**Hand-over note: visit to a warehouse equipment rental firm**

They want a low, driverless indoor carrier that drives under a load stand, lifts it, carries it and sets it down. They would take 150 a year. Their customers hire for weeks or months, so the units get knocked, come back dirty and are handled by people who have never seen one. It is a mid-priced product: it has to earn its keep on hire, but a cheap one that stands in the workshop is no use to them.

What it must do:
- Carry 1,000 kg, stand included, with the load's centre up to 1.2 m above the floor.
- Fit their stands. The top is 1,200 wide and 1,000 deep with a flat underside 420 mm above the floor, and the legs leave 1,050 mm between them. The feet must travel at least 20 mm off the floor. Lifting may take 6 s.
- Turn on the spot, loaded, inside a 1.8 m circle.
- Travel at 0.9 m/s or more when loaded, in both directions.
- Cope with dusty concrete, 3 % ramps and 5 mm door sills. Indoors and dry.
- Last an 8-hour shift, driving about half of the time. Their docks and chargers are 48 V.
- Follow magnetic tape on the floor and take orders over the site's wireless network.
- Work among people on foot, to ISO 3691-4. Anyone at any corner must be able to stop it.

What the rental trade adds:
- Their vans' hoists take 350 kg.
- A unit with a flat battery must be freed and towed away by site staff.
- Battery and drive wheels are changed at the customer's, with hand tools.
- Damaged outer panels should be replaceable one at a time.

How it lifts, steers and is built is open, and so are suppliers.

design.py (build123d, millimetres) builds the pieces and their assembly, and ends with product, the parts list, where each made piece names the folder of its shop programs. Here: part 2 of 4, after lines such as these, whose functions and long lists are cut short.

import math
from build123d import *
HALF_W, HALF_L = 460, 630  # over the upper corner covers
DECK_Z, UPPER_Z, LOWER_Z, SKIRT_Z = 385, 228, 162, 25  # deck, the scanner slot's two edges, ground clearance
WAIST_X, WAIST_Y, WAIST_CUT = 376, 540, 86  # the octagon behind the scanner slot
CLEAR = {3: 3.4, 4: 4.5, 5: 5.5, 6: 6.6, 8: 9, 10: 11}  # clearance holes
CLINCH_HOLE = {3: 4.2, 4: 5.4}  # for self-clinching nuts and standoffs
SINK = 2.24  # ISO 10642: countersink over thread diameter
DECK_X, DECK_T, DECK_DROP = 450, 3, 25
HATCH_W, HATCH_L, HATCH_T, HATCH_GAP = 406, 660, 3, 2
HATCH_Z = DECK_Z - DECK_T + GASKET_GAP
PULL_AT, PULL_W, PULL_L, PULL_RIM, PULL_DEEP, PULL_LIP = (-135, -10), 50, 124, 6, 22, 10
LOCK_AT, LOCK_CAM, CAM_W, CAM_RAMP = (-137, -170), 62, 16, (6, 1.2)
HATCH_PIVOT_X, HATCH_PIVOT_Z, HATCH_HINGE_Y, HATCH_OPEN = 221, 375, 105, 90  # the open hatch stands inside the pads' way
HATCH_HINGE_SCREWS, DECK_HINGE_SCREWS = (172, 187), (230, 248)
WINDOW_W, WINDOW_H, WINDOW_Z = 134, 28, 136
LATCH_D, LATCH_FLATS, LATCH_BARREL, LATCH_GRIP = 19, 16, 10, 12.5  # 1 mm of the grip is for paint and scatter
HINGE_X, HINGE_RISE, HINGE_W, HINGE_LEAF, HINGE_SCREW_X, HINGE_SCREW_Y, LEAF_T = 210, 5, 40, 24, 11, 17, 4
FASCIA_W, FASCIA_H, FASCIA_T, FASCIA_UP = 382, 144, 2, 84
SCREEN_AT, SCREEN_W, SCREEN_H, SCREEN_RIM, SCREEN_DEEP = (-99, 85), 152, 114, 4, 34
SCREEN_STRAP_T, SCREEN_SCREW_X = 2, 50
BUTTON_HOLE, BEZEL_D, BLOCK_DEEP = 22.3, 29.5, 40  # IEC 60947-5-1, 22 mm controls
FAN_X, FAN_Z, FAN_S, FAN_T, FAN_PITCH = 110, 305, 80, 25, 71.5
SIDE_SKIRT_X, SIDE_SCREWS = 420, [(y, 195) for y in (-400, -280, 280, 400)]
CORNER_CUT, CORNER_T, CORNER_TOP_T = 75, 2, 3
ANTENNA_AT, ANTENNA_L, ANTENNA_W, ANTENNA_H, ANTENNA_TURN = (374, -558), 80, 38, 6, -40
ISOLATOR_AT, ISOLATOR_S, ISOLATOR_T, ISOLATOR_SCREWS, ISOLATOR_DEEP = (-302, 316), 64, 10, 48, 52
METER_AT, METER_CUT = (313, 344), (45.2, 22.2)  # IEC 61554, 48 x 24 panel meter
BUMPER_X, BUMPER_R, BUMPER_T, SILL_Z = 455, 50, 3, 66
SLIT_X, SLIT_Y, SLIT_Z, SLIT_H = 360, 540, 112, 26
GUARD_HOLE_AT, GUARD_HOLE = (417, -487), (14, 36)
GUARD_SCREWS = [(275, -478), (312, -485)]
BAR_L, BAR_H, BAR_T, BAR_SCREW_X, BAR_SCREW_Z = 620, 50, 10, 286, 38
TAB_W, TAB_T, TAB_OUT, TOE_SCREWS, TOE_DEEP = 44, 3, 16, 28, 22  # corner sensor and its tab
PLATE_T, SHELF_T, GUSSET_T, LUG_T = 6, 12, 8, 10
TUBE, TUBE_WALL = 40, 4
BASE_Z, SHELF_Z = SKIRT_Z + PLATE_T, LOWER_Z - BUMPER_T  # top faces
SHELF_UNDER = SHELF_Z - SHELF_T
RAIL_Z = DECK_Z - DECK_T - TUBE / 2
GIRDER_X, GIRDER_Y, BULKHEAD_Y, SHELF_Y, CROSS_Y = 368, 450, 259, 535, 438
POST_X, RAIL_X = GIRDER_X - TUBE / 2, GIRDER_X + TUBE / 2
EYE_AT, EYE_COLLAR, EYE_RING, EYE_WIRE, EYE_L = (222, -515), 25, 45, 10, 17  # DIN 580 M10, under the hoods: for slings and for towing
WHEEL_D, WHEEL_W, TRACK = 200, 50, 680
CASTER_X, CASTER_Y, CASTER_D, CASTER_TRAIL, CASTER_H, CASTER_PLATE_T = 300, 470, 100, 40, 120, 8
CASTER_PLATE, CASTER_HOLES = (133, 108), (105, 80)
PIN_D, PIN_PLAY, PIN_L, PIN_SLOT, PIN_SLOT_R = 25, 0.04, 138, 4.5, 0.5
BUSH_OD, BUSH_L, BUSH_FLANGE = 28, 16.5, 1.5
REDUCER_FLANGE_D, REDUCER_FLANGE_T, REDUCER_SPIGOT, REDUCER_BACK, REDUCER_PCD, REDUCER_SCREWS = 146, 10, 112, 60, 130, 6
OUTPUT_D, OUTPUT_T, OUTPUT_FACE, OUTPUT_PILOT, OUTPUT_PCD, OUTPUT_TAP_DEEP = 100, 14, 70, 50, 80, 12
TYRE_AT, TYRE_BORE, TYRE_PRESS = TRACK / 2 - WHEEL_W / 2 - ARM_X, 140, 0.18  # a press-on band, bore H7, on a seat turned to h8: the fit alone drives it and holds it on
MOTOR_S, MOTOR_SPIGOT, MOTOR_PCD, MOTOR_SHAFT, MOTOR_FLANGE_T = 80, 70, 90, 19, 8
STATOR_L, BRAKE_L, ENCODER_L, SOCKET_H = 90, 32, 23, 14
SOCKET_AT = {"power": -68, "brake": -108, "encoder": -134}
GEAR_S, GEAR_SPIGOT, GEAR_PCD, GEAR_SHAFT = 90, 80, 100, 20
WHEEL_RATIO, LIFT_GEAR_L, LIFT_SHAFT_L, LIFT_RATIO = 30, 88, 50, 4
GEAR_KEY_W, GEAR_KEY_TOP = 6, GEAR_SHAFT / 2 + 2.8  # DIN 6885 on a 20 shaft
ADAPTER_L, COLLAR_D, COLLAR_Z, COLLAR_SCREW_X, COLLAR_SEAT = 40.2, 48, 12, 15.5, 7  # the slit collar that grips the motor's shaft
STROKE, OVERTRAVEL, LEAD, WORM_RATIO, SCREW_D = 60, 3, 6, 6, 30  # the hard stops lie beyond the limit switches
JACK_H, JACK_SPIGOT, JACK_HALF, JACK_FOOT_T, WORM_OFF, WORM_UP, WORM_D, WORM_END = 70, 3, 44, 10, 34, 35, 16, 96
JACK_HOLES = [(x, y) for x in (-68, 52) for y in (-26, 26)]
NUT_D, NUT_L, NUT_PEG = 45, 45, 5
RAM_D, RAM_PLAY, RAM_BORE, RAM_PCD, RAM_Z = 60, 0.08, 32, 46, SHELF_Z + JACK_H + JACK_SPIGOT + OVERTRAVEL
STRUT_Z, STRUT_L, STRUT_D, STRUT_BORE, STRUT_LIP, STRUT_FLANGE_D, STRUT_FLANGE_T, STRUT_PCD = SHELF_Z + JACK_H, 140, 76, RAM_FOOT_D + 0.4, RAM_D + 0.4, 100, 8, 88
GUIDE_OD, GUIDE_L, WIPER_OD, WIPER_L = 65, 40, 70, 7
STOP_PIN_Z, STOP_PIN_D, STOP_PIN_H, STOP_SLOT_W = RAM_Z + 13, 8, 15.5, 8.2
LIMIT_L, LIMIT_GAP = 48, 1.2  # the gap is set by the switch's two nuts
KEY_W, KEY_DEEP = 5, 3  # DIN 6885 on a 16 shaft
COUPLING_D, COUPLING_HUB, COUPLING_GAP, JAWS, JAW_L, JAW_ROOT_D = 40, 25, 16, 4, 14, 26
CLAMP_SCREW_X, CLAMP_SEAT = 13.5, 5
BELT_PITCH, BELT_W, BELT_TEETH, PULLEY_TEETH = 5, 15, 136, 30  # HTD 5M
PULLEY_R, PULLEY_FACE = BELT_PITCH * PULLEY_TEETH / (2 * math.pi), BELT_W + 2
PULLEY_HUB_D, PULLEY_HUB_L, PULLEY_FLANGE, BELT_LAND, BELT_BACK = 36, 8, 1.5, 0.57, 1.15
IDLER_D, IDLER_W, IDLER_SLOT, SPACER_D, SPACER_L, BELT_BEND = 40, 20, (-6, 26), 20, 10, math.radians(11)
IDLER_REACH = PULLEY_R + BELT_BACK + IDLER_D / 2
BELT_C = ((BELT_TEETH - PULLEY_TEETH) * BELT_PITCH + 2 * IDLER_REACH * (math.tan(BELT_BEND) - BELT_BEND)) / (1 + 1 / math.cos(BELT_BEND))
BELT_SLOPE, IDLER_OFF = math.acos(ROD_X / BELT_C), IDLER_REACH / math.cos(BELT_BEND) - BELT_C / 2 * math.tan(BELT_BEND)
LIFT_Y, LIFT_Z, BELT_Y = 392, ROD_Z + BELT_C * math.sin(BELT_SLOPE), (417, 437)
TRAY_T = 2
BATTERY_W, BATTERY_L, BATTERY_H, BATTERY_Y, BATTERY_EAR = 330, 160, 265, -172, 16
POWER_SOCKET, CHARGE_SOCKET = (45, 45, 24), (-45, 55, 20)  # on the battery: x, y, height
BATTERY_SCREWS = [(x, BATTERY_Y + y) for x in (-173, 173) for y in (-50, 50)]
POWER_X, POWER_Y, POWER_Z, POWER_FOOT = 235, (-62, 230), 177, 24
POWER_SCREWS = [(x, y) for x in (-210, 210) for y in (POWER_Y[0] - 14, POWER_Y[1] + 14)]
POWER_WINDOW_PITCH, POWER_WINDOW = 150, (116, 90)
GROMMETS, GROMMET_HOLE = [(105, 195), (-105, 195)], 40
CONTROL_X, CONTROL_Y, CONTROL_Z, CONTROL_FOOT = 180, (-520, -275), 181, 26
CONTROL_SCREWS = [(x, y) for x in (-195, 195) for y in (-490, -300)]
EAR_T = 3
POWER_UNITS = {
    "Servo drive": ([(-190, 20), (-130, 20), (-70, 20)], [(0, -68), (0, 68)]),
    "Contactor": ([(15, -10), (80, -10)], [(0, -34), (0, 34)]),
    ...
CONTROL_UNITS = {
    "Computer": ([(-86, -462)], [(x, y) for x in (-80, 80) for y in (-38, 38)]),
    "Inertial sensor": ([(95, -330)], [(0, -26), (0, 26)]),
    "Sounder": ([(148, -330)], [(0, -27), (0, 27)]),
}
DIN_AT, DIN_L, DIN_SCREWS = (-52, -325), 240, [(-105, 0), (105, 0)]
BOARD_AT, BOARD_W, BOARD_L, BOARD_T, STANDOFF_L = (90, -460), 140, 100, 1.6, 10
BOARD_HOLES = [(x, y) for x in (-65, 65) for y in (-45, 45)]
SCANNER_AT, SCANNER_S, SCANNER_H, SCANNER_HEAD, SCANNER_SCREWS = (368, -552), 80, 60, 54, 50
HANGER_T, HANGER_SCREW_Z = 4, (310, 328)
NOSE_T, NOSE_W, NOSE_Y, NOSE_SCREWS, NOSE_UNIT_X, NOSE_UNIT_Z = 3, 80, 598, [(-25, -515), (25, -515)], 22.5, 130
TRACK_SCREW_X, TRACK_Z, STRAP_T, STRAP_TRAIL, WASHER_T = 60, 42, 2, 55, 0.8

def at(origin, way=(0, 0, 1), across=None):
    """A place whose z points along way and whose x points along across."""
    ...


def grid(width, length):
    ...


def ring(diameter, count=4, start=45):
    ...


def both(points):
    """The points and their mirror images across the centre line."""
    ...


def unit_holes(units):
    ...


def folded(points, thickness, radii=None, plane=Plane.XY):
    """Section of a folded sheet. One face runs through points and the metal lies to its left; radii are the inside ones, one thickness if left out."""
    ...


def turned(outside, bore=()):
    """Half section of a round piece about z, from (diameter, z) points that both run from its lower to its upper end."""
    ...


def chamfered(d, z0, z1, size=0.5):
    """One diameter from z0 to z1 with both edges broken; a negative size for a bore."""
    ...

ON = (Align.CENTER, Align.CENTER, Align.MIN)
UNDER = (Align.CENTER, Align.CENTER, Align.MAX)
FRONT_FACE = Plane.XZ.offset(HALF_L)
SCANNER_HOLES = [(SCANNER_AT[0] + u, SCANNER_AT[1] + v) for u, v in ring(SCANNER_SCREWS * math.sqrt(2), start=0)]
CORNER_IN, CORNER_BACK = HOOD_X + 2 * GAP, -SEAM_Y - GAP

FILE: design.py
# ================================================================ bumpers
def make_bumper():
    """One strip round both lower corners, cut down to a sill under the hood."""
    half = [(BUMPER_X, -HALF_L), (BUMPER_X, CORNER_BACK), (SIDE_SKIRT_X, CORNER_BACK)]
    radii = [BUMPER_T, BUMPER_R - BUMPER_T, BUMPER_R - BUMPER_T, BUMPER_T]
    with BuildPart() as bumper:
        extrude(folded([(-x, y) for x, y in half[::-1]] + half, BUMPER_T, radii, Plane.XY.offset(SKIRT_Z)), amount=SHELF_Z - SKIRT_Z, dir=(0, 0, 1))
        with BuildSketch(FRONT_FACE):
            with Locations((0, SILL_Z)):
                RectangleRounded(2 * CORNER_IN, LOWER_Z, 2, align=(Align.CENTER, Align.MIN))
            with Locations(*both([(BAR_SCREW_X, BAR_SCREW_Z)])):
                Circle(CLEAR[6] / 2)
        extrude(amount=-BUMPER_T, mode=Mode.SUBTRACT)
        with Locations(*[(side * (SLIT_X + BUMPER_R), -SLIT_Y - BUMPER_R, SLIT_Z) for side in (1, -1)]):
            Box(2 * BUMPER_R, 2 * BUMPER_R, SLIT_H, mode=Mode.SUBTRACT)  # the corner sensors look out here
    return bumper.part


def make_guard_top():
    post = [(GIRDER_X + PLATE_T + 1, CORNER_BACK), (GIRDER_X + PLATE_T + 1, -GIRDER_Y - 2), (GIRDER_X - 1, -CROSS_Y - TUBE / 2 - 1), (GIRDER_X - TUBE - 1, -CROSS_Y - TUBE / 2 - 1), (GIRDER_X - TUBE - 1, CORNER_BACK)]
    with BuildPart() as plate:
        with BuildSketch() as outline:
            Polygon((CORNER_IN, CORNER_BACK), (CORNER_IN, -HALF_L), (BUMPER_X, -HALF_L), (BUMPER_X, CORNER_BACK), *post, align=None)
            fillet(outline.vertices().sort_by_distance((BUMPER_X, -HALF_L))[0], BUMPER_R)
            fillet(outline.vertices().sort_by_distance((BUMPER_X, CORNER_BACK))[0], 2 * BUMPER_T)
            with Locations(GUARD_HOLE_AT):
                RectangleRounded(*GUARD_HOLE, 2, mode=Mode.SUBTRACT)
            with Locations(*GUARD_SCREWS):
                Circle(CLEAR[8] / 2, mode=Mode.SUBTRACT)
        extrude(amount=BUMPER_T)
    return plate.part


def make_waist_wall():
    with BuildPart() as wall:
        extrude(folded([(CORNER_IN, -WAIST_Y), (WAIST_X - WAIST_CUT, -WAIST_Y), (WAIST_X, WAIST_CUT - WAIST_Y)], CORNER_T), amount=UPPER_Z - LOWER_Z - 2, dir=(0, 0, 1))
    return wall.part


def make_sensor_tab():
    with BuildPart() as plate:
        with BuildSketch() as outline:
            with Locations((0, SHELF_Z)):
                Rectangle(TAB_W, SHELF_Z - SLIT_Z + 12, align=(Align.CENTER, Align.MAX))
            fillet(outline.vertices().group_by(Axis.Y)[0], 4)
            with Locations(*both([(TOE_SCREWS / 2, SLIT_Z)])):
                Circle(CLEAR[4] / 2, mode=Mode.SUBTRACT)
            with Locations((0, SLIT_Z)):
                Circle(10 / 2, mode=Mode.SUBTRACT)
        extrude(amount=-TAB_T)
    return plate.part


def make_sill_bar():
    """Stiffens the sill; the hood shuts against it and its latches hook behind it."""
    with BuildPart() as bar:
        Box(BAR_L, BAR_T, BAR_H)
        with Locations(Plane.XZ):
            with Locations(*both([(BAR_SCREW_X, BAR_SCREW_Z - SKIRT_Z - BAR_H / 2)])):
                Hole(6 / 2)
            with Locations(*both([(TRACK_SCREW_X, TRACK_Z - SKIRT_Z - BAR_H / 2)])):
                Hole(4 / 2)
    return bar.part


# ================================================================ trays, brackets, board
def make_battery_tray():
    half, high = BATTERY_L / 2 + 2 * TRAY_T, 40
    with BuildPart() as tray:
        extrude(folded([(-half, high), (-half, 0), (half, 0), (half, high)], TRAY_T, plane=Plane.YZ), amount=BATTERY_W / 2 + BATTERY_EAR + 2, both=True)
        with Locations(*[(x, y - BATTERY_Y) for x, y in BATTERY_SCREWS]):
            Hole(CLEAR[6] / 2)
    return tray.part


def make_power_plate():
    """A bridge over the two wheel motors."""
    front, back = POWER_Y
    section = [(back + POWER_FOOT, BASE_Z + TRAY_T), (back, BASE_Z + TRAY_T), (back, POWER_Z), (front, POWER_Z), (front, BASE_Z + TRAY_T), (front - POWER_FOOT, BASE_Z + TRAY_T)]
    with BuildPart() as plate:
        extrude(folded(section, TRAY_T, plane=Plane.YZ), amount=POWER_X, both=True)
        with BuildSketch(Plane.XY.offset(POWER_Z)):
            with Locations(*unit_holes(POWER_UNITS)):
                Circle(CLINCH_HOLE[4] / 2)
            with Locations(*GROMMETS):
                Circle(GROMMET_HOLE / 2)
        extrude(amount=-TRAY_T, mode=Mode.SUBTRACT)
        with BuildSketch(Plane.XZ), Locations((0, (BASE_Z + POWER_Z) / 2)), GridLocations(POWER_WINDOW_PITCH, 0, 3, 1):
            RectangleRounded(*POWER_WINDOW, 15)
        extrude(amount=back, both=True, mode=Mode.SUBTRACT)
        with Locations(*[(x, y, BASE_Z) for x, y in POWER_SCREWS]):
            Hole(CLEAR[6] / 2)
    return plate.part


BOARD_SCREWS = [(BOARD_AT[0] + x, BOARD_AT[1] + y) for x, y in BOARD_HOLES]
RAIL_SCREWS = [(DIN_AT[0] + x, DIN_AT[1] + y) for x, y in DIN_SCREWS]


def make_control_plate():
    half = [(CONTROL_X + CONTROL_FOOT, SHELF_Z + TRAY_T), (CONTROL_X, SHELF_Z + TRAY_T), (CONTROL_X, CONTROL_Z)]
    with BuildPart() as plate:
        extrude(folded(half + [(-x, z) for x, z in half[::-1]], TRAY_T, plane=Plane.XZ.offset(-CONTROL_Y[0])), amount=CONTROL_Y[1] - CONTROL_Y[0], dir=(0, 1, 0))
        with BuildSketch(Plane.XY.offset(CONTROL_Z)):
            with Locations(*unit_holes(CONTROL_UNITS), *RAIL_SCREWS):
                Circle(CLINCH_HOLE[4] / 2)
            with Locations(*BOARD_SCREWS):
                Circle(CLINCH_HOLE[3] / 2)
        extrude(amount=-TRAY_T, mode=Mode.SUBTRACT)
        with Locations(*[(x, y, SHELF_Z) for x, y in CONTROL_SCREWS]):
            Hole(CLEAR[6] / 2)
    return plate.part


def make_scanner_hanger():
    post, under = -CROSS_Y - TUBE / 2, UPPER_Z + SCANNER_H
    with BuildPart() as hanger:
        extrude(folded([(post - 25, under), (post, under), (post, RAIL_Z - TUBE / 2 - 4)], HANGER_T, plane=Plane.YZ.offset(POST_X)), amount=TUBE / 2, both=True)
        with BuildSketch(Plane.XY.offset(under)) as table:
            x, y, reach = *SCANNER_AT, 48
            Polygon((POST_X - TUBE / 2, post - 25), (x - reach, y), (x, y - reach), (x + reach, y), (POST_X + TUBE / 2, post - 25), align=None)
            fillet(table.vertices().filter_by(lambda v: v.Y < post - 30), 10)
            with Locations(*SCANNER_HOLES):
                Circle(CLEAR[5] / 2, mode=Mode.SUBTRACT)
            with Locations(SCANNER_AT):
                Circle(24 / 2, mode=Mode.SUBTRACT)
        extrude(amount=HANGER_T)
        with Locations(*[at((POST_X, post, z), (0, 1, 0)) for z in HANGER_SCREW_Z]):
            Hole(CLEAR[4] / 2)
    return hanger.part


def make_nose_bracket():
    """Holds the camera in front, and the charging contacts behind, in the apron's window."""
    with BuildPart() as bracket:
        extrude(folded([(-500, SHELF_UNDER), (-NOSE_Y, SHELF_UNDER), (-NOSE_Y, NOSE_UNIT_Z - 14)], NOSE_T, plane=Plane.YZ), amount=NOSE_W / 2, both=True)
        with Locations(*[(x, y, SHELF_UNDER) for x, y in NOSE_SCREWS]):
            Hole(CLEAR[6] / 2)
        with BuildSketch(Plane.XZ.offset(NOSE_Y)):
            with Locations(*both([(NOSE_UNIT_X, NOSE_UNIT_Z)])):
                Circle(CLEAR[4] / 2)
            with Locations((0, NOSE_UNIT_Z - 1)):
                SlotOverall(26, 12)
        extrude(amount=-NOSE_T, mode=Mode.SUBTRACT)
    return bracket.part


def make_interface_board():
    """Fuses the 24 V branches, and switches the fans and, behind two safety relays, the three brakes."""
    with BuildPart() as board:
        with BuildSketch():
            Rectangle(BOARD_W, BOARD_L)
            with Locations(*BOARD_HOLES):
                Circle(3.2 / 2, mode=Mode.SUBTRACT)
        extrude(amount=BOARD_T)
    return board.part


# ================================================================ bought: fasteners
CAP_HEADS = {3: (5.5, 2.5), 4: (7, 3), 5: (8.5, 4), 6: (10, 5), 8: (13, 6)}  # head, key
BUTTON_HEADS = {3: (5.7, 1.65, 2), 4: (7.6, 2.2, 2.5), 5: (9.5, 2.75, 3), 6: (10.5, 3.3, 4), 10: (17.5, 5.5, 6)}  # head, height, key


def make_screw(size):
    """A socket screw by its name, such as ISO4762 M6x20."""
    standard, thread = size.split(" M")
    d, length = map(int, thread.split("x"))
    if standard == "ISO4762":
        (head, key), top = CAP_HEADS[d], d
        outline = [(d, 0), (head, 0), (head, 0.9 * d), (head - 0.2 * d, d)]
    elif standard == "ISO7380":
        head, top, key = BUTTON_HEADS[d]
        outline = [(d, 0), (head, 0), (head, 0.15 * top), (0.9 * head, 0.42 * top), (0.68 * head, 0.78 * top), (0.46 * head, top)]
    elif standard == "ISO10642":
        top, key, outline = 0, BUTTON_HEADS[d][2], [(d, (1 - SINK) * d / 2), (SINK * d, 0)]
    else:
        top, key, outline = 0, d / 2, [(d, 0)]
    with BuildPart() as screw:
        revolve(turned([(0.8 * d, -length), (d, 0.1 * d - length), *outline]))
        with BuildSketch(Plane.XY.offset(top)):
            RegularPolygon(key / 2 * 0.98, 6, major_radius=False)
        extrude(amount=-0.4 * d, mode=Mode.SUBTRACT)
    return screw.part


def make_nut(d, flats, height):
    with BuildPart() as nut:
        with BuildSketch():
            RegularPolygon(flats / 2, 6, major_radius=False)
            Circle(d / 2, mode=Mode.SUBTRACT)
        extrude(amount=height)
    return nut.part


def make_sleeve(outer, bore, length):
    """Bushes, thrust bearings, spacers, washers and standoffs."""
    with BuildPart() as sleeve:
        Cylinder(outer / 2, length, align=ON)
        Hole(bore / 2)
    return sleeve.part


def make_round(outside, bore=()):
    with BuildPart() as piece:
        revolve(turned(outside, bore))
    return piece.part


def make_clinch_nut(d):
    body, height = {3: (6.3, 1.5), 4: (7.9, 2)}[d]
    return make_round([(CLINCH_HOLE[d], -0.9), (CLINCH_HOLE[d], 0), (body, 0), (body, height)], [(d, -0.9), (d, height)])


def make_flange_nut():
    """DIN 6923 M8."""
    with BuildPart() as nut:
        add(make_nut(8, 13, 8))
        revolve(turned([(17.9, 0), (17.9, 1.2), (13, 2.4)], [(8, 0), (8, 2.4)]))
    return nut.part


def make_eye_bolt():
    with BuildPart() as bolt:
        revolve(turned([(8, -EYE_L), (10, 1 - EYE_L), (10, 0), (EYE_COLLAR, 0), (EYE_COLLAR, 3.6), (6, 8)]))
        with Locations((0, 0, EYE_RING / 2 + 0.5)):
            Torus((EYE_RING - EYE_WIRE) / 2, EYE_WIRE / 2, rotation=(90, 0, 0))
    return bolt.part


def make_stop_pin():
    """ISO 7379 shoulder screw 8 x 10, M6. It stops the ram turning, and the limit switches sense its head."""
    with BuildPart() as screw:
        revolve(turned([(5, -11), (6, -10.5), (6, -2.6), (4.6, -2.6), (4.6, 0), (STOP_PIN_D, 0), (STOP_PIN_D, 10), (13, 10), (13, STOP_PIN_H)]))
        with BuildSketch(Plane.XY.offset(STOP_PIN_H)):
            RegularPolygon(2, 6, major_radius=False)
        extrude(amount=-3.3, mode=Mode.SUBTRACT)
    return screw.part


# ================================================================ bought: running gear
def make_tyre():
    with BuildPart() as tyre:
        Cylinder(WHEEL_D / 2, WHEEL_W, align=ON)
        fillet(tyre.edges().filter_by(GeomType.CIRCLE), 5)
        revolve(turned(chamfered(TYRE_BORE, 0, WHEEL_W, -1)), mode=Mode.SUBTRACT)
    return tyre.part


def make_pivot_bush():
    return make_round([(BUSH_OD, BUSH_FLANGE - BUSH_L), (BUSH_OD, 0), (35, 0), (35, BUSH_FLANGE)], [(PIN_D, BUSH_FLANGE - BUSH_L), (PIN_D, BUSH_FLANGE)])


def make_caster_plate():
    with BuildPart() as plate:
        with BuildSketch():
            RectangleRounded(*CASTER_PLATE, 12)
            with Locations(*grid(*CASTER_HOLES)):
                Circle(CLEAR[10] / 2, mode=Mode.SUBTRACT)
        extrude(amount=-CASTER_PLATE_T)
        revolve(turned([(70, -15), (70, -11), (40, -11), (40, -CASTER_PLATE_T)]))  # king pin and inner race
    return plate.part


def make_caster_fork():
    axle = CASTER_D / 2 - CASTER_H
    with BuildPart() as fork:
        revolve(turned([(84, -18), (90, -15), (90, -CASTER_PLATE_T - 0.05)], [(0, -18), (0, -15.05), (70.1, -15.05), (70.1, -10.95), (40.1, -10.95), (40.1, -CASTER_PLATE_T - 0.05)]))
        with BuildSketch(Plane.YZ):
            Polygon((-36, -18), (CASTER_TRAIL - 18, axle - 4), (CASTER_TRAIL + 18, axle), (38, -18), align=None)
            with Locations((CASTER_TRAIL, axle)):
                Circle(20)
                Circle(20.06 / 2, mode=Mode.SUBTRACT)
        extrude(amount=10, both=True)
    return fork.part


def make_caster_wheels():
    with BuildPart() as wheels:
        for side in (1, -1):
            revolve(turned([(d, side * z) for d, z in [(20, 0), (20, 10.1), (36, 10.1), (36, 12), (CASTER_D - 6, 12), (CASTER_D, 15), (CASTER_D, 39), (CASTER_D - 6, 42), (74, 42), (70, 36), (36, 36), (32, 42)]]))
    return wheels.part


# ================================================================ bought: servo motor and planetary gearbox
def motor_section():
    with BuildSketch() as section:
        Rectangle(MOTOR_S, MOTOR_S)
        with Locations(*grid(MOTOR_S, MOTOR_S)):
            RectangleRounded(27, 27, 4, mode=Mode.SUBTRACT)  # room for the flange screws
    return section.sketch


def make_motor_stator():
    with BuildPart() as stator:
        extrude(motor_section(), amount=-STATOR_L)
        with BuildSketch():
            RectangleRounded(MOTOR_S, MOTOR_S, 6)
            with Locations(*ring(MOTOR_PCD)):
                Circle(CLEAR[5] / 2, mode=Mode.SUBTRACT)
        extrude(amount=-MOTOR_FLANGE_T)
        Cylinder(MOTOR_SPIGOT / 2, 3, align=ON)
        with Locations(at((MOTOR_S / 2, 0, SOCKET_AT["power"]), (1, 0, 0))):
            Cylinder(10, SOCKET_H, align=ON)
        Hole(MOTOR_SHAFT / 2 + 0.03)
        with Locations((0, 0, -17.8)):
            Cylinder(43 / 2, 58.4, align=UNDER, mode=Mode.SUBTRACT)
    return stator.part


def make_motor_brake():
    with BuildPart() as brake:
        extrude(Pos(0, 0, -STATOR_L) * motor_section(), amount=-BRAKE_L)
        with Locations(at((MOTOR_S / 2, 0, SOCKET_AT["brake"]), (1, 0, 0))):
            Cylinder(6, SOCKET_H, align=ON)
        Hole(MOTOR_SHAFT / 2 + 0.5)
        with Locations((0, 0, -STATOR_L - 5.5)):
            Cylinder(58 / 2, 6, align=UNDER, mode=Mode.SUBTRACT)
    return brake.part


def make_motor_encoder():
    top = -STATOR_L - BRAKE_L
    with BuildPart() as encoder:
        revolve(turned([(64, top - ENCODER_L), (70, top - ENCODER_L + 3), (70, top)], [(0, top - ENCODER_L), (0, top - 17), (40, top - 17), (40, top)]))
        with Locations(at((30, 0, SOCKET_AT["encoder"]), (1, 0, 0))):
            Cylinder(7, MOTOR_S / 2 - 30 + SOCKET_H, align=ON)
    return encoder.part


def make_motor_rotor():
    """Code disc, brake disc, magnets and shaft."""
    return make_round([(32, -134), (32, -132), (8, -132), (8, -112), (MOTOR_SHAFT, -112), (MOTOR_SHAFT, -101), (56, -101), (56, -96), (MOTOR_SHAFT, -96), (MOTOR_SHAFT, -76),
                       (42, -76), (42, -18), (MOTOR_SHAFT, -18), (MOTOR_SHAFT, 34), (MOTOR_SHAFT - 2, 35)])


def gearbox_adapter():
    """The end of a gearbox that takes the motor, from the motor's face."""
    with BuildPart() as adapter:
        with BuildSketch():
            RectangleRounded(MOTOR_S, MOTOR_S, 6)
            with Locations(*ring(MOTOR_PCD)):
                Circle(5 / 2, mode=Mode.SUBTRACT)
        extrude(amount=25)
        Cylinder(MOTOR_S / 2 - 1, ADAPTER_L, align=ON)
        revolve(turned([(MOTOR_SPIGOT + 0.04, 0), (MOTOR_SPIGOT + 0.04, 3.5), (COLLAR_D + 3, 3.5), (COLLAR_D + 3, 20.2), (34.06, 20.2), (34.06, ADAPTER_L)]), mode=Mode.SUBTRACT)
        with Locations(at((COLLAR_SCREW_X, 0, COLLAR_Z), (0, -1, 0))):
            Cylinder(10 / 2, MOTOR_S, align=ON, mode=Mode.SUBTRACT)  # for the key that tightens the collar
    return adapter.part


def make_wheel_gearbox_housing():
    """Its flange lies on the arm's outer face."""
    nose, inside = OUTPUT_FACE - OUTPUT_T - 0.2, ADAPTER_L - REDUCER_BACK
    with BuildPart() as housing:
        add(Pos(0, 0, -REDUCER_BACK) * gearbox_adapter())
        revolve(turned([(REDUCER_SPIGOT - 2, inside - 3), (REDUCER_SPIGOT - 0.04, inside - 2), (REDUCER_SPIGOT - 0.04, 0), (REDUCER_FLANGE_D, 0), (REDUCER_FLANGE_D, REDUCER_FLANGE_T), (108, REDUCER_FLANGE_T), (108, nose)],
                       [(34.06, inside - 3), (34.06, inside), (94, inside), (94, 20), (80.06, 20), (80.06, nose)]))
        with PolarLocations(REDUCER_PCD / 2, REDUCER_SCREWS):
            Hole(CLEAR[8] / 2)
    return housing.part


def make_wheel_gearbox_carrier():
    """Planet carrier with the output flange and its pilot."""
    inside, flange = ADAPTER_L - REDUCER_BACK + 0.8, OUTPUT_FACE - OUTPUT_T
    with BuildPart() as carrier:
        revolve(turned([(90, inside), (90, 19.8), (80, 19.8), (80, flange), (OUTPUT_D, flange), (OUTPUT_D, OUTPUT_FACE), (OUTPUT_PILOT - 0.04, OUTPUT_FACE), (OUTPUT_PILOT - 0.04, OUTPUT_FACE + 5), (OUTPUT_PILOT - 2, OUTPUT_FACE + 6)],
                       [(16.5, inside), (16.5, -4), (66, -4), (66, flange + 6), (0, flange + 6), (0, OUTPUT_FACE + 6)]))
        with Locations((0, 0, OUTPUT_FACE)), PolarLocations(OUTPUT_PCD / 2, REDUCER_SCREWS):
            Hole(8 / 2, OUTPUT_TAP_DEEP)
    return carrier.part


def make_lift_gearbox_housing():
    inside = ADAPTER_L - LIFT_GEAR_L
    with BuildPart() as housing:
        add(Pos(0, 0, -LIFT_GEAR_L) * gearbox_adapter())
        revolve(turned([(GEAR_SPIGOT - 0.04, inside), (GEAR_SPIGOT - 0.04, 3)], [(64, inside), (64, -27.8), (25.06, -27.8), (25.06, 3)]))
        with BuildSketch():
            RectangleRounded(GEAR_S, GEAR_S, 9)
            Circle(64 / 2, mode=Mode.SUBTRACT)
            with Locations(*ring(GEAR_PCD)):
                Circle(6 / 2, mode=Mode.SUBTRACT)
        extrude(amount=-14)
    return housing.part


def make_lift_gearbox_carrier():
    """Planet carrier with the keyed output shaft."""
    inside = ADAPTER_L - LIFT_GEAR_L + 0.8
    with BuildPart() as carrier:
        revolve(turned([(60, inside), (60, -28), (25, -28), (25, 3), (GEAR_SHAFT, 3), (GEAR_SHAFT, LIFT_SHAFT_L - 1), (GEAR_SHAFT - 2, LIFT_SHAFT_L)], [(16.5, inside), (16.5, -33), (0, -33), (0, LIFT_SHAFT_L)]))
        with BuildSketch(Plane.YZ), Locations((0, (LIFT_SHAFT_L + 4) / 2)):
            SlotOverall(LIFT_SHAFT_L - 8, GEAR_KEY_W, rotation=90)
        extrude(amount=GEAR_KEY_TOP - 0.3)
    return carrier.part


def make_gearbox_sun():
    """Sun pinion with the slit collar that clamps the motor's shaft, from the motor's face."""
    with BuildPart() as sun:
        revolve(turned([(COLLAR_D, 4), (COLLAR_D, 20), (34, 20), (34, 40), (16, 40), (16, 54)], [(MOTOR_SHAFT, 4), (MOTOR_SHAFT, 36), (0, 36), (0, 54)]))
        Box(COLLAR_D, 1.5, 32, align=(Align.MIN, Align.CENTER, Align.MIN), mode=Mode.SUBTRACT)
        with Locations(at((COLLAR_SCREW_X, -COLLAR_SEAT, COLLAR_Z), (0, -1, 0))):
            Cylinder(9.5 / 2, COLLAR_D, align=ON, mode=Mode.SUBTRACT)
            Cylinder(CLEAR[5] / 2, COLLAR_SEAT, align=UNDER, mode=Mode.SUBTRACT)
            Hole(5 / 2)
    return sun.part


# ================================================================ bought: screw jacks and belt drive
THRUST_OD, THRUST_W, WORM_WHEEL_W = 47, 15, 22  # 51205


def make_jack_housing():
    low, high = WORM_UP - WORM_WHEEL_W / 2, WORM_UP + WORM_WHEEL_W / 2
    with BuildPart() as housing:
        with BuildSketch():
            with Locations((-8, 0)):
                RectangleRounded(140, 74, 9)
            with Locations(*JACK_HOLES):
                Circle(CLEAR[8] / 2, mode=Mode.SUBTRACT)
        extrude(amount=JACK_FOOT_T)
        with BuildSketch(), Locations((-8, 0)):
            RectangleRounded(98, 2 * JACK_HALF, 10)
        extrude(amount=JACK_H)
        Cylinder(STRUT_BORE / 2 - 0.03, JACK_H + JACK_SPIGOT, align=ON)  # centres the strut
        revolve(turned([(THRUST_OD, low - THRUST_W), (THRUST_OD, low), (56, low), (56, high), (THRUST_OD, high), (THRUST_OD, high + THRUST_W), (SCREW_D + 0.06, high + THRUST_W), (SCREW_D + 0.06, JACK_H + JACK_SPIGOT)]), mode=Mode.SUBTRACT)
        with Locations(at((-WORM_OFF, 0, WORM_UP), (0, 1, 0))):
            Hole(WORM_D / 2 + 0.03)
            Cylinder(12, 60.2, mode=Mode.SUBTRACT)
        with Locations(*[(x, y, JACK_H) for x, y in ring(STRUT_PCD)]):
            Cylinder(6 / 2, 15, align=UNDER, mode=Mode.SUBTRACT)
    return housing.part


def make_jack_worm():
    """Drawn at its pitch diameter, with a key at each end."""
    with BuildPart() as worm:
        Cylinder(WORM_D / 2, 2 * WORM_END)
        Cylinder(10, 60)
        with BuildSketch(Plane.YZ), GridLocations(0, WORM_END + JACK_HALF, 1, 2):
            SlotOverall(WORM_END - JACK_HALF - 4, KEY_W, rotation=90)
        extrude(amount=WORM_D / 2 + KEY_W - KEY_DEEP)
    return worm.part


def make_jack_screw():
    top = WORM_UP + WORM_WHEEL_W / 2 + THRUST_W
    with BuildPart() as screw:
        revolve(turned([(25, 10), (25, top), (SCREW_D, top), (SCREW_D, 187), (SCREW_D - 6, 190)]))
        with BuildSketch(Plane.YZ), Locations((0, WORM_UP)):
            SlotOverall(WORM_WHEEL_W - 2, 8, rotation=90)  # key for the worm wheel
        extrude(amount=15.5)
    return screw.part


def make_jack_worm_wheel():
    with BuildPart() as wheel:
        Cylinder(WORM_OFF - 10.5, WORM_WHEEL_W)
        Hole(25 / 2)
        Box(15.8, 8, WORM_WHEEL_W, align=(Align.MIN, Align.CENTER, Align.CENTER), mode=Mode.SUBTRACT)
    return wheel.part


def make_jack_nut():
    with BuildPart() as nut:
        revolve(turned(chamfered(NUT_D - 0.04, 0, NUT_L), [(SCREW_D + 0.1, 0), (SCREW_D + 0.1, NUT_L)]))
        with Locations(*[at((side * NUT_D / 2, 0, STOP_PIN_Z - RAM_Z), (side, 0, 0)) for side in (1, -1)]):
            Hole(6.1 / 2, NUT_PEG)  # a set screw in either hole locks it in the ram
    return nut.part


def make_wiper():
    return make_round([(WIPER_OD, 0), (WIPER_OD, WIPER_L)], [(RAM_D + 1, 0), (RAM_D + 1, 4), (RAM_D - 0.4, WIPER_L - 1), (RAM_D - 0.4, WIPER_L)])


def jaw_ring(count, start):
    """Sectors as wide as one jaw of a coupling."""
    half = COUPLING_D * math.tan(math.pi / (4 * JAWS))
    with BuildSketch() as sectors:
        with PolarLocations(JAW_ROOT_D / 4, count, start):
            Polygon((0, -half * JAW_ROOT_D / 4 / COUPLING_D), (COUPLING_D - JAW_ROOT_D / 4, -half), (COUPLING_D - JAW_ROOT_D / 4, half), (0, half * JAW_ROOT_D / 4 / COUPLING_D), align=None)
        Circle(COUPLING_D / 2, mode=Mode.INTERSECT)
        Circle(JAW_ROOT_D / 2, mode=Mode.SUBTRACT)
    return sectors.sketch


def jaw_hub():
    with BuildPart() as hub:
        revolve(turned([(COUPLING_D, 0), *chamfered(COUPLING_D, 0, COUPLING_HUB)[2:]], chamfered(WORM_D, 0, COUPLING_HUB, -0.5)))
        extrude(jaw_ring(JAWS, 90 / JAWS), amount=JAW_L, dir=(0, 0, -1))
    return hub.part


def make_coupling():
    """The keyed hub of a jaw coupling, on the worm."""
    with BuildPart() as hub:
        add(jaw_hub())
        Box(WORM_D / 2 + 2.3, KEY_W, COUPLING_HUB, align=(Align.MIN, Align.CENTER, Align.MIN), mode=Mode.SUBTRACT)
        with Locations(at((0, 0, COUPLING_HUB / 2), (1, 0, 0))):
            Cylinder(5 / 2, COUPLING_D, align=ON, mode=Mode.SUBTRACT)
    return hub.part


def make_coupling_clamp():
    """The slit hub of a jaw coupling, on the rod."""
    with BuildPart() as hub:
        add(jaw_hub())
        Box(COUPLING_D, 1.5, COUPLING_HUB, align=(Align.MIN, Align.CENTER, Align.MIN), mode=Mode.SUBTRACT)
        with Locations(at((CLAMP_SCREW_X, -CLAMP_SEAT, COUPLING_HUB / 2), (0, -1, 0))):
            Cylinder(9.5 / 2, COUPLING_D, align=ON, mode=Mode.SUBTRACT)
            Cylinder(CLEAR[5] / 2, CLAMP_SEAT, align=UNDER, mode=Mode.SUBTRACT)
            Hole(5 / 2)
    return hub.part


def make_coupling_spider():
    with BuildPart() as spider:
        with BuildSketch():
            add(jaw_ring(2 * JAWS, 0))
            Circle(JAW_ROOT_D / 2)
            Circle(WORM_D / 2 + 2.5, mode=Mode.SUBTRACT)
        extrude(amount=JAW_L - COUPLING_GAP / 2, both=True)
    return spider.part


TOOTH_R, TOOTH_IN = 1.4, BELT_LAND + 0.6


def make_pulley(bore, key, face, flanges, phase):
    """flanges: where each begins, from the toothed face's start, and its thickness."""
    start = PULLEY_HUB_L + PULLEY_FLANGE
    with BuildPart() as pulley:
        with BuildSketch(Plane.XY.offset(start)):
            Circle(PULLEY_R - BELT_LAND)
            with PolarLocations(PULLEY_R - TOOTH_IN, PULLEY_TEETH, phase):
                Circle(TOOTH_R + 0.15, mode=Mode.SUBTRACT)
        extrude(amount=face)
        for z, thickness in [(-PULLEY_FLANGE, PULLEY_FLANGE), *flanges]:
            with Locations((0, 0, start + z)):
                Cylinder(PULLEY_R + 2, thickness, align=ON)
        Cylinder(PULLEY_HUB_D / 2, PULLEY_HUB_L, align=ON)
        Hole(bore / 2)
        Box(bore / 2 + key / 2 - 0.2, key, 4 * face, align=(Align.MIN, Align.CENTER, Align.CENTER), mode=Mode.SUBTRACT)
        with Locations(at((0, 0, PULLEY_HUB_L / 2), (1, 0, 0))):
            Cylinder(5 / 2, PULLEY_HUB_D, align=ON, mode=Mode.SUBTRACT)
    return pulley.part


def make_jack_pulley():
    """It has no outer flange: the slack belt slides on from its end."""
    return make_pulley(WORM_D, KEY_W, PULLEY_FACE, [], 180 / PULLEY_TEETH)


def make_motor_pulley():
    """Its three flanges guide both belts."""
    apart = BELT_Y[1] - BELT_Y[0]
    return make_pulley(GEAR_SHAFT, GEAR_KEY_W, apart + PULLEY_FACE, [(PULLEY_FACE, apart - PULLEY_FACE), (apart + PULLEY_FACE, PULLEY_FLANGE)], 0)


def belt_line(out):
    """A line beside the belt's pitch line: round the motor's pulley at the origin, under the idler, and round the jack's pulley."""
    r, idler, sin, cos = PULLEY_R + out, IDLER_REACH - PULLEY_R - out, math.sin(BELT_BEND), math.cos(BELT_BEND)
    with BuildLine() as line:
        first = ThreePointArc((0, -r), (-r, 0), (r * sin, r * cos))
        down = Line(first @ 1, (BELT_C / 2 - idler * sin, IDLER_OFF - idler * cos))
        under = ThreePointArc(down @ 1, (BELT_C / 2, IDLER_OFF - idler), (BELT_C / 2 + idler * sin, IDLER_OFF - idler * cos))
        up = Line(under @ 1, (BELT_C - r * sin, r * cos))
        last = ThreePointArc(up @ 1, (BELT_C + r, 0), (BELT_C, -r))
        Line(last @ 1, first @ 0)
    return line.wire()


def make_belt():
    roots, pitch_line = belt_line(-TOOTH_IN), belt_line(0)
    first = ((-math.pi / 2 - BELT_SLOPE) * PULLEY_R / BELT_PITCH) % 1
    teeth = [roots.closest_points(pitch_line @ ((first + k) / BELT_TEETH))[0] for k in range(BELT_TEETH)]
    with BuildPart() as belt:
        with BuildSketch():
            add(Face(belt_line(BELT_BACK), [belt_line(-BELT_LAND)]))
            with Locations(*teeth):
                Circle(TOOTH_R)
        extrude(amount=BELT_W / 2, both=True)
    return belt.part


def make_idler_sleeve():
    """The inner rings of the idler's two ball bearings."""
    return make_round([(12, 0), (12, 3), (16, 3), (16, IDLER_W - 3), (12, IDLER_W - 3), (12, IDLER_W)], [(8, 0), (8, IDLER_W)])


def make_idler():
    return make_round(chamfered(IDLER_D, 1, IDLER_W - 1), [(12.06, 1), (12.06, 2.95), (16.06, 2.95), (16.06, IDLER_W - 2.95), (12.06, IDLER_W - 2.95), (12.06, IDLER_W - 1)])


def make_limit_switch():
    return make_round([(10.5, 0), (10.5, 3), (12, 3), (12, LIMIT_L - 6), (9, LIMIT_L - 6), (9, LIMIT_L)])


# ================================================================ bought: hinges, latches, pull
def make_hood_hinge(fixed):
    """A leaf of the friction hinge, about the x axis. The fixed one has the pin and the outer knuckles."""
    side = 1 if fixed else -1
    with BuildPart() as leaf:
        with BuildSketch(Plane.XY.offset(-HINGE_RISE)):
            with Locations((0, side * (HINGE_LEAF + HINGE_RISE) / 2)):
                RectangleRounded(HINGE_W, HINGE_LEAF - HINGE_RISE, 2)
        extrude(amount=LEAF_T)
        for x, width in ((-14, 8), (14, 8)) if fixed else ((0, 19.8),):
            with BuildSketch(Plane.YZ.offset(x)):
                Circle(LEAF_T)
                with Locations((side * 4, LEAF_T / 2 - HINGE_RISE + 0.5)):
                    Rectangle(6, LEAF_T - 1)
            extrude(amount=width / 2, both=True)
        Cylinder(2 if fixed else 2.02, 30, rotation=(0, 90, 0), mode=Mode.ADD if fixed else Mode.SUBTRACT)
        with Locations(*[(x, side * HINGE_SCREW_Y, LEAF_T - HINGE_RISE) for x in (-HINGE_SCREW_X, HINGE_SCREW_X)]):
            CounterSinkHole(CLEAR[4] / 2, 4 * SINK / 2, counter_sink_angle=90)
    return leaf.part

def make_hatch_hinge_base():
    """The neck of the open hatch stops against its underside."""
    under = DECK_Z - DECK_T - HATCH_PIVOT_Z
    with BuildPart() as base:
        with Locations((10, 0, under)):
            Box(48, 32, 5, align=UNDER)
        Box(12.4, 20.2, 2 * under, mode=Mode.SUBTRACT)  # window for the neck's knuckle
        with BuildSketch(Plane.XZ.offset(13), Plane.XZ.offset(-13)):
            Circle(6)
        extrude(amount=2.9, both=True)
        Cylinder(3, 26, rotation=(90, 0, 0))
        with Locations(*[(x - HATCH_PIVOT_X, 0, under) for x in DECK_HINGE_SCREWS]):
            Hole(3 / 2, 5)
    return base.part


def make_hatch_hinge_neck():
    """The goose neck swings round the deck's edge."""
    under = HATCH_Z - HATCH_PIVOT_Z
    with BuildPart() as neck:
        with BuildSketch(Plane.XZ):
            Circle(32)
            Circle(28, mode=Mode.SUBTRACT)
            with Locations((2, under)):
                Rectangle(60, 60, align=(Align.MAX, Align.MAX), mode=Mode.INTERSECT)
            with Locations((-41, under)):
                Rectangle(30, 5, align=(Align.CENTER, Align.MAX))
            Rectangle(4, 30, align=(Align.CENTER, Align.MAX))
            Circle(6)
            Circle(3.02, mode=Mode.SUBTRACT)
        extrude(amount=10, both=True)
        with Locations(*[(x - HATCH_PIVOT_X, 0, under) for x in HATCH_HINGE_SCREWS]):
            Hole(3 / 2, 6)
    return neck.part


def make_latch_barrel(head, tab):
    """Quarter-turn latch. On the hoods its bezel runs down into a finger tab."""
    with BuildPart() as barrel:
        with BuildSketch():
            Circle(LATCH_D / 2)
            Rectangle(2 * LATCH_D, LATCH_FLATS, mode=Mode.INTERSECT)
        extrude(amount=-LATCH_BARREL)
        revolve(turned([(head, 0), (head, 3), (head - 4, 5)]))
        if tab:
            Box(head, tab, 3, align=(Align.CENTER, Align.MAX, Align.MIN))
            with Locations((0, -tab, 0)):
                Box(head - 4, 4, 12, align=(Align.CENTER, Align.MIN, Align.MIN))
        Hole(12.06 / 2)
    return barrel.part


def make_latch_plug():
    with BuildPart() as plug:
        revolve(turned([(12, -LATCH_GRIP), (12, 5.05), (19, 5.05), (19, 6.5), (17, 7.5)]))
        with Locations((0, 0, -LATCH_GRIP - 3)):
            Box(8, 8, 3, align=ON)  # drives the cam
            Cylinder(5 / 2, 10, align=ON, mode=Mode.SUBTRACT)
        with Locations((0, 0, 7.5)):
            Box(2, 9, 5, align=UNDER, mode=Mode.SUBTRACT)  # key slot
    return plug.part


def make_latch_cam(reach, crank):
    """The cranked one has a ramp on both edges of its tip, which draws the hatch down on its gasket."""
    with BuildPart() as cam:
        extrude(folded([(-9, -LATCH_GRIP - 3), (18, -LATCH_GRIP - 3), (28, crank - LATCH_GRIP - 3), (reach, crank - LATCH_GRIP - 3)] if crank else [(-9, -LATCH_GRIP - 3), (reach, -LATCH_GRIP - 3)], 3, plane=Plane.XZ), amount=CAM_W / 2, both=True)
        Box(8.1, 8.1, 2 * LATCH_GRIP, align=UNDER, mode=Mode.SUBTRACT)
        if crank:
            tip = cam.faces().sort_by(Axis.Z)[-1]
            for side in (1, -1):
                with BuildSketch(Plane.YZ.offset(reach)), Locations((side * CAM_W / 2, tip.center().Z)):
                    Polygon((0, 0), (-side * CAM_RAMP[0], 0), (0, -CAM_RAMP[1]), align=None)
                extrude(amount=reach / 3, both=True, mode=Mode.SUBTRACT)
    return cam.part


def make_pull():
    """The fingers hook under the lip on the side away from the hinges."""
    width, length = PULL_W - 2 * PULL_RIM, PULL_L - 2 * PULL_RIM
    with BuildPart() as pull:
        with BuildSketch():
            RectangleRounded(PULL_W, PULL_L, 3)
        extrude(amount=2)
        with BuildSketch():
            RectangleRounded(width, length, 2)
        extrude(amount=-PULL_DEEP)
        with BuildSketch(Plane.XZ):
            Polygon((-width / 2 - 0.6, -HATCH_T), (-width / 2, -HATCH_T - 4), (width / 2, -HATCH_T - 4), (width / 2 + 0.6, -HATCH_T), align=None)  # barbs
        extrude(amount=15, both=True)
        with Locations((0, 0, 2)):
            Box(width - 3, length - 3, PULL_DEEP + 0.5, align=UNDER, mode=Mode.SUBTRACT)
        with Locations((1.5 - width / 2, 0, 2)):
            Box(PULL_LIP, length - 3, 2, align=(Align.MIN, Align.CENTER, Align.MAX))
    return pull.part


# ================================================================ bought: controls
STEM = [(19.8, -6), (19.8, -4), (17.9, -4)]  # its collar keeps a cap or handle in the body


def make_button_body(height):
    return make_round([(22, -14), (22, 0), (BEZEL_D, 0), (BEZEL_D, height - 1), (BEZEL_D - 2, height)], [(0, -14), (0, -13), (20, -13), (20, -3.95), (18, -3.95), (18, 2), (23, 2), (23, height)])


def make_button_cap():
    return make_round([*STEM, (17.9, 2), (22.9, 2), (22.9, 10), (BEZEL_D - 3, 10), (BEZEL_D - 3, 11.5), (20, 13)])


def make_selector_handle():
    with BuildPart() as handle:
        revolve(turned([*STEM, (17.9, 2), (22.9, 2), (22.9, 12)]))
        with BuildSketch(Plane.XY.offset(12)):
            SlotOverall(29, 7, rotation=45)
        extrude(amount=13)
    return handle.part


def make_stop_head():
    return make_round([*STEM, (17.9, 7), (22.9, 7), (22.9, 21), (38, 22), (40, 25), (40, 30), (36, 34), (26, 37), (12, 38)])


def make_contact_block():
    """Fixing ring and contacts, behind the panel."""
    with BuildPart() as block:
        Cylinder(29 / 2, 8, align=UNDER)
        with Locations((0, 0, -8)):
            Box(30, 38, BLOCK_DEEP - 8, align=UNDER)
        Cylinder(22 / 2, 13, align=UNDER, mode=Mode.SUBTRACT)
        with Locations(*[(x, y, -BLOCK_DEEP) for x, y in grid(20, 24)]):
            Hole(2.5, 3)  # terminal screws
    return block.part


def make_legend_plate():
    with BuildPart() as plate:
        with BuildSketch():
            with Locations((0, 17)):
                RectangleRounded(29, 14, 1.5)
            Circle(BEZEL_D / 2 + 0.2, mode=Mode.SUBTRACT)
        extrude(amount=1.5)
    return plate.part


def make_service_socket():
    with BuildPart() as socket:
        with BuildSketch(), Locations((0, -7)):
            RectangleRounded(30, 33, 3)
        extrude(amount=4)
        Cylinder(26 / 2, 8, align=ON)
        Cylinder(22 / 2, 28, align=UNDER)
        with Locations((0, 0, 8)):
            Box(12, 10, 14, align=UNDER, mode=Mode.SUBTRACT)  # RJ45
    return socket.part


def make_fuse_holder():
    return make_round([(8, -32), (8, -24), (12, -24), (12, 0), (15, 0), (15, 3), (12, 3), (11, 9)])


def make_screen():
    with BuildPart() as screen:
        with BuildSketch():
            RectangleRounded(SCREEN_W, SCREEN_H, 2)
        extrude(amount=1.5)
        Box(SCREEN_W - 2 * SCREEN_RIM, SCREEN_H - 2 * SCREEN_RIM, SCREEN_DEEP, align=UNDER)
        with Locations(*[at((x, 0, -SCREEN_DEEP), (0, 0, -1)) for x in (-SCREEN_SCREW_X, SCREEN_SCREW_X)]):
            Hole(4 / 2, 9)
    return screen.part


def make_screen_clamp():
    """A strap across the screen's back; its legs bear on the fascia."""
    half, back = SCREEN_W / 2 - SCREEN_RIM + 1.5, FASCIA_T - SCREEN_DEEP
    with BuildPart() as clamp:
        extrude(folded([(half, 0), (half, back), (-half, back), (-half, 0)], SCREEN_STRAP_T, [1, 1], Plane.XZ), amount=15, both=True)
        with Locations(*both([(SCREEN_SCREW_X, 0)])):
            Hole(CLEAR[4] / 2)
    return clamp.part


def make_meter_case():
    width, height = METER_CUT[0] - 0.2, METER_CUT[1] - 0.2
    with BuildPart() as case:
        Box(50, 25, 2.5, align=ON)
        Box(width, height, 18, align=UNDER)
        with BuildSketch(Plane.XZ):
            Polygon((-width / 2 - 0.6, -CORNER_T), (-width / 2, -CORNER_T - 5), (width / 2, -CORNER_T - 5), (width / 2 + 0.6, -CORNER_T), align=None)  # barbs
        extrude(amount=4, both=True)
        with Locations((0, 0, 1)):
            Box(38, 15, 2, align=ON, mode=Mode.SUBTRACT)
    return case.part


def make_meter_display():
    with BuildPart() as display:
        Box(38, 15, 1.5, align=ON)
    return display.part


def make_isolator_plate():
    with BuildPart() as plate:
        with BuildSketch():
            RectangleRounded(ISOLATOR_S, ISOLATOR_S, 3)
        extrude(amount=ISOLATOR_T)
        Hole(10.06 / 2)
        with Locations(*[(x, y, ISOLATOR_T) for x, y in grid(ISOLATOR_SCREWS, ISOLATOR_SCREWS)]):
            CounterSinkHole(CLEAR[4] / 2, 4 * SINK / 2, counter_sink_angle=90)
    return plate.part


def make_isolator_legend():
    with BuildPart() as legend:
        with BuildSketch():
            RectangleRounded(ISOLATOR_S - 4, ISOLATOR_S - 4, 2)
            Circle(6, mode=Mode.SUBTRACT)
        extrude(amount=1)
    return legend.part


def make_isolator_knob():
    with BuildPart() as knob:
        revolve(turned([(50, 1.05), (50, 7), (46, 10)]))
        with BuildSketch(Plane.XY.offset(10)):
            with Locations((0, -2)):
                SlotOverall(48, 9, rotation=90)
            with Locations((0, 14)):
                Circle(7.5)
        extrude(amount=16)
        Box(5.94, 5.94, 14, align=ON, mode=Mode.SUBTRACT)  # grips the 6 mm square of the shaft
    return knob.part


def make_isolator_shaft():
    with BuildPart() as shaft:
        revolve(turned([(16, -ISOLATOR_T - 20), (16, -ISOLATOR_T - 12), (10, -ISOLATOR_T - 12), (10, 1.05)]))
        Box(6, 6, 13, align=ON)
    return shaft.part


def make_isolator_body():
    with BuildPart() as body:
        Box(58, 58, 20, align=UNDER)
        Cylinder(27, ISOLATOR_DEEP, align=UNDER)
        revolve(turned([(16.1, CORNER_T - 20.05), (16.1, CORNER_T - 11.95), (10.06, CORNER_T - 11.95), (10.06, 0)]), mode=Mode.SUBTRACT)
        with Locations(*grid(ISOLATOR_SCREWS, ISOLATOR_SCREWS)):
            Hole(4 / 2, 12)
    return body.part


# ================================================================ bought: sensors
def make_antenna():
    with BuildPart() as antenna:
        with BuildSketch():
            RectangleRounded(ANTENNA_L, ANTENNA_W, 3)
        extrude(amount=ANTENNA_H)
        Cylinder(7.6 / 2, 8, align=UNDER)
    return antenna.part


def make_scanner_body():
    with BuildPart() as body:
        with BuildSketch():
            RectangleRounded(SCANNER_S, SCANNER_S, 14)
        extrude(amount=SCANNER_H)
        Cylinder(9, SCANNER_H + 12, align=ON)  # system plug
        with Locations(*[(x, y, SCANNER_H) for x, y in grid(SCANNER_SCREWS, SCANNER_SCREWS)]):
            Hole(5 / 2, 10)
    return body.part


def make_scanner_head():
    return make_round([(62, -SCANNER_HEAD), (72, 2 - SCANNER_HEAD), (74, 10 - SCANNER_HEAD), (69, 11 - SCANNER_HEAD), (SCANNER_S - 2, -12), (SCANNER_S, -12), (SCANNER_S, 0)])


def make_corner_sensor():
    with BuildPart() as sensor:
        with BuildSketch():
            RectangleRounded(TAB_W, SLIT_H + 4, 4)
        extrude(amount=TOE_DEEP)
        with Locations((-10, 0, TOE_DEEP), (10, 0, TOE_DEEP)):
            Hole(7, 1.5)  # sender and receiver
        with Locations(*both([(TOE_SCREWS / 2, 0)])):
            Hole(4 / 2, 9)
    return sensor.part


def nose_unit(width, depth):
    """A housing that looks through the apron's window, with two M4 holes behind."""
    with BuildPart() as unit:
        with BuildSketch():
            SlotOverall(width, WINDOW_H - 3)
        extrude(amount=depth)
        with Locations(*both([(NOSE_UNIT_X, NOSE_UNIT_Z - WINDOW_Z)])):
            Hole(4 / 2, 9)
    return unit.part


def make_camera():
    with BuildPart() as camera:
        add(nose_unit(90, 25))
        with Locations((0, 0, 25)), GridLocations(20, 0, 4, 1):
            Hole(4.5, 1)
    return camera.part


def make_charge_block():
    return nose_unit(WINDOW_W - 8, 24)


def make_charge_contact():
    with BuildPart() as contact:
        with BuildSketch():
            RectangleRounded(40, 18, 3)
        extrude(amount=4)
    return contact.part


def make_track_sensor():
    with BuildPart() as sensor:
        Box(165, 26, 6, align=ON)
        Box(104, 26, 30, align=ON)
        with Locations(*both([(TRACK_SCREW_X, 0)])):
            Hole(CLEAR[4] / 2)
    return sensor.part


def make_earth_strap():
    """Conductive rubber, longer than its drop: its end is bent flat on the floor."""
    with BuildPart() as strap:
        extrude(folded([(-TRACK_Z, STRAP_TRAIL), (-TRACK_Z, 0), (10, 0)], STRAP_T, [15], Plane.YZ), amount=12, both=True)
        Hole(CLEAR[4] / 2)
    return strap.part


# ================================================================ bought: power and control units
def make_battery():
    with BuildPart() as battery:
        with BuildSketch():
            RectangleRounded(BATTERY_W, BATTERY_L, 6)
        extrude(amount=BATTERY_H)
        Box(BATTERY_W + 2 * BATTERY_EAR, BATTERY_L - 30, 4, align=ON)
        with Locations(*[(x, y - BATTERY_Y) for x, y in BATTERY_SCREWS]):
            Hole(CLEAR[6] / 2)
        with Locations((0, 0, BATTERY_H)):
            with GridLocations(240, 0, 2, 1):  # handles
                Box(14, 110, 24, align=ON)
                Box(14, 90, 16, align=ON, mode=Mode.SUBTRACT)
            with Locations(POWER_SOCKET[:2]):
                Box(70, 56, POWER_SOCKET[2], align=ON)  # keyed power socket
            with Locations(CHARGE_SOCKET[:2]):
                Box(50, 36, CHARGE_SOCKET[2], align=ON)  # charge and CAN sockets
    return battery.part


def eared(name, width, length, height):
    """The case of a unit that is screwed down through ears."""
    holes = (POWER_UNITS | CONTROL_UNITS)[name][1]
    with BuildPart() as case:
        with BuildSketch():
            RectangleRounded(max(width, 2 * holes[-1][0] + 12), max(length, 2 * holes[-1][1] + 12), 4)
            with Locations(*holes):
                Circle(CLEAR[4] / 2, mode=Mode.SUBTRACT)
        extrude(amount=EAR_T)
        with BuildSketch():
            RectangleRounded(width, length, 4)
        extrude(amount=height)
    return case.part


DRIVE_H, CONTACTOR_H, FUSE_H, CONVERTER_H, BUS_H, PLUG_H = 70, 56, 30, 40, 22, 8
CONTACTOR_STUD_Y, FUSE_STUD_Y, CONTROL_FUSE_Y, CONVERTER_PLUG_Y, BUS_PITCH, COMPUTER_PITCH, TERMINAL_Y, TERMINAL_STEP = 14, 24, 16, 44, 16, 24, 35, 22
COMPUTER_W, COMPUTER_ROWS, CHOPPER_PLUG_Y = 148, (16, 36), -34
DRIVE_PLUGS = {"supply": -44, "control": -16, "encoder": 14, "motor": 44}


def make_servo_drive():
    with BuildPart() as drive:
        add(eared("Servo drive", 46, 122, DRIVE_H))
        with Locations((23, 0, DRIVE_H / 2 + 2)), Locations(*[(0, 0, 9 * k) for k in range(-3, 4)]):
            Box(16, 122, 5, mode=Mode.SUBTRACT)  # cooling fins
        with Locations(*[(0, y, DRIVE_H) for y in DRIVE_PLUGS.values()]):
            Box(28, 18, PLUG_H, align=ON)
    return drive.part


def make_contactor():
    with BuildPart() as contactor:
        add(eared("Contactor", 50, 54, CONTACTOR_H))
        with Locations((0, -CONTACTOR_STUD_Y, CONTACTOR_H), (0, CONTACTOR_STUD_Y, CONTACTOR_H)):
            Cylinder(9, PLUG_H, align=ON)  # main studs under their boots
    return contactor.part


def make_main_fuse():
    with BuildPart() as fuse:
        add(eared("Main fuse", 32, 72, FUSE_H))
        with Locations((0, -FUSE_STUD_Y, FUSE_H), (0, FUSE_STUD_Y, FUSE_H)):
            Cylinder(9, PLUG_H, align=ON)
    return fuse.part


def make_control_fuse():
    with BuildPart() as fuse:
        add(eared("Control fuse", 24, 50, BUS_H))
        with Locations((0, -CONTROL_FUSE_Y, BUS_H), (0, CONTROL_FUSE_Y, BUS_H)):
            Cylinder(5, PLUG_H, align=ON)
    return fuse.part


def make_converter():
    with BuildPart() as converter:
        add(eared("Converter", 62, 106, CONVERTER_H))
        with Locations((0, 0, CONVERTER_H)):
            with GridLocations(9, 0, 6, 1):
                Box(5, 64, 12, mode=Mode.SUBTRACT)
            with GridLocations(0, 2 * CONVERTER_PLUG_Y, 1, 2):
                Box(36, 14, PLUG_H, align=ON)
    return converter.part


def make_precharge_resistor():
    return eared("Precharge resistor", 50, 20, 17)


def stud_rail(name, length):
    with BuildPart() as rail:
        add(eared(name, 98, length, BUS_H))
        with Locations((0, 0, BUS_H)), GridLocations(BUS_PITCH, 0, 6, 1):
            Cylinder(6, PLUG_H, align=ON)
    return rail.part


def make_bus_bar():
    return stud_rail("Bus bar", 24)


def make_fuse_block():
    with BuildPart() as block:
        add(stud_rail("Fuse block", 40))
        with Locations((0, -13, BUS_H)):
            Box(92, 11, 4, align=ON)  # lid over the fuses
    return block.part


def make_brake_chopper():
    with BuildPart() as chopper:
        add(eared("Brake chopper", 60, 90, CONVERTER_H))
        with Locations((0, 12, CONVERTER_H)), GridLocations(9, 0, 6, 1):
            Box(5, 66, 24, mode=Mode.SUBTRACT)
        with Locations((0, CHOPPER_PLUG_Y, CONVERTER_H)):
            Box(30, 14, PLUG_H, align=ON)
    return chopper.part


def make_computer():
    """Its sockets face the robot's right, where 80 is free for their plugs."""
    with BuildPart() as computer:
        add(eared("Computer", COMPUTER_W, 104, 56))
        with Locations((0, 0, 56)), GridLocations(10, 0, 14, 1):
            Box(6, 104, 20, mode=Mode.SUBTRACT)
        with Locations(*[(-COMPUTER_W / 2, 0, z) for z in COMPUTER_ROWS]), GridLocations(0, COMPUTER_PITCH, 1, 3):
            Box(4, 16, 14)
    return computer.part


def make_inertial_sensor():
    return eared("Inertial sensor", 38, 40, 22)


def make_sounder():
    with BuildPart() as sounder:
        add(eared("Sounder", 42, 42, 28))
        with Locations((0, 0, 28)):
            Hole(6, 8)
    return sounder.part


def make_din_rail():
    """EN 60715, 35 x 7.5."""
    with BuildPart() as rail:
        extrude(folded([(-17.5, 6.5), (-13.5, 6.5), (-13.5, 0), (13.5, 0), (13.5, 6.5), (17.5, 6.5)], 1, [0.5] * 4, Plane.YZ), amount=DIN_L / 2, both=True)
        with Locations(*DIN_SCREWS):
            Hole(CLEAR[4] / 2)
    return rail.part


def make_din_module(width, height):
    with BuildPart() as module:
        with BuildSketch(Plane.YZ):
            half = [(17.6, 7.5), (17.6, 6.4), (17, 6.4), (18.5, 3), (42, 3), (42, height - TERMINAL_STEP), (24, height - TERMINAL_STEP), (24, height)]  # catch for the rail, terminal steps
            Polygon(*half, *[(-y, z) for y, z in half[::-1]], align=None)
        extrude(amount=width / 2, both=True)
        with Locations((0, 0, height - TERMINAL_STEP)), GridLocations(0, 2 * TERMINAL_Y, 1, 2):
            Box(width - 4, 12, PLUG_H, align=ON)
    return module.part


def make_fan_frame():
    with BuildPart() as frame:
        with BuildSketch():
            RectangleRounded(FAN_S, FAN_S, 4)
            Circle(FAN_S / 2 - 2, mode=Mode.SUBTRACT)
            with Locations(*grid(FAN_PITCH, FAN_PITCH)):
                Circle(CLEAR[4] / 2, mode=Mode.SUBTRACT)
        extrude(amount=FAN_T)
        Cylinder(17, 3, align=ON)
        Box(FAN_S - 2, 4, 3, align=ON)
        Box(4, FAN_S - 2, 3, align=ON)
    return frame.part


def make_fan_rotor():
    with BuildPart() as rotor:
        with Locations((0, 0, 3)):
            Cylinder(17, FAN_T - 4, align=ON)
        with Locations((0, 0, FAN_T / 2 + 1)), PolarLocations(25, 7):
            Box(21, 22, 1.2, rotation=(45, 0, 0))
    return rotor.part
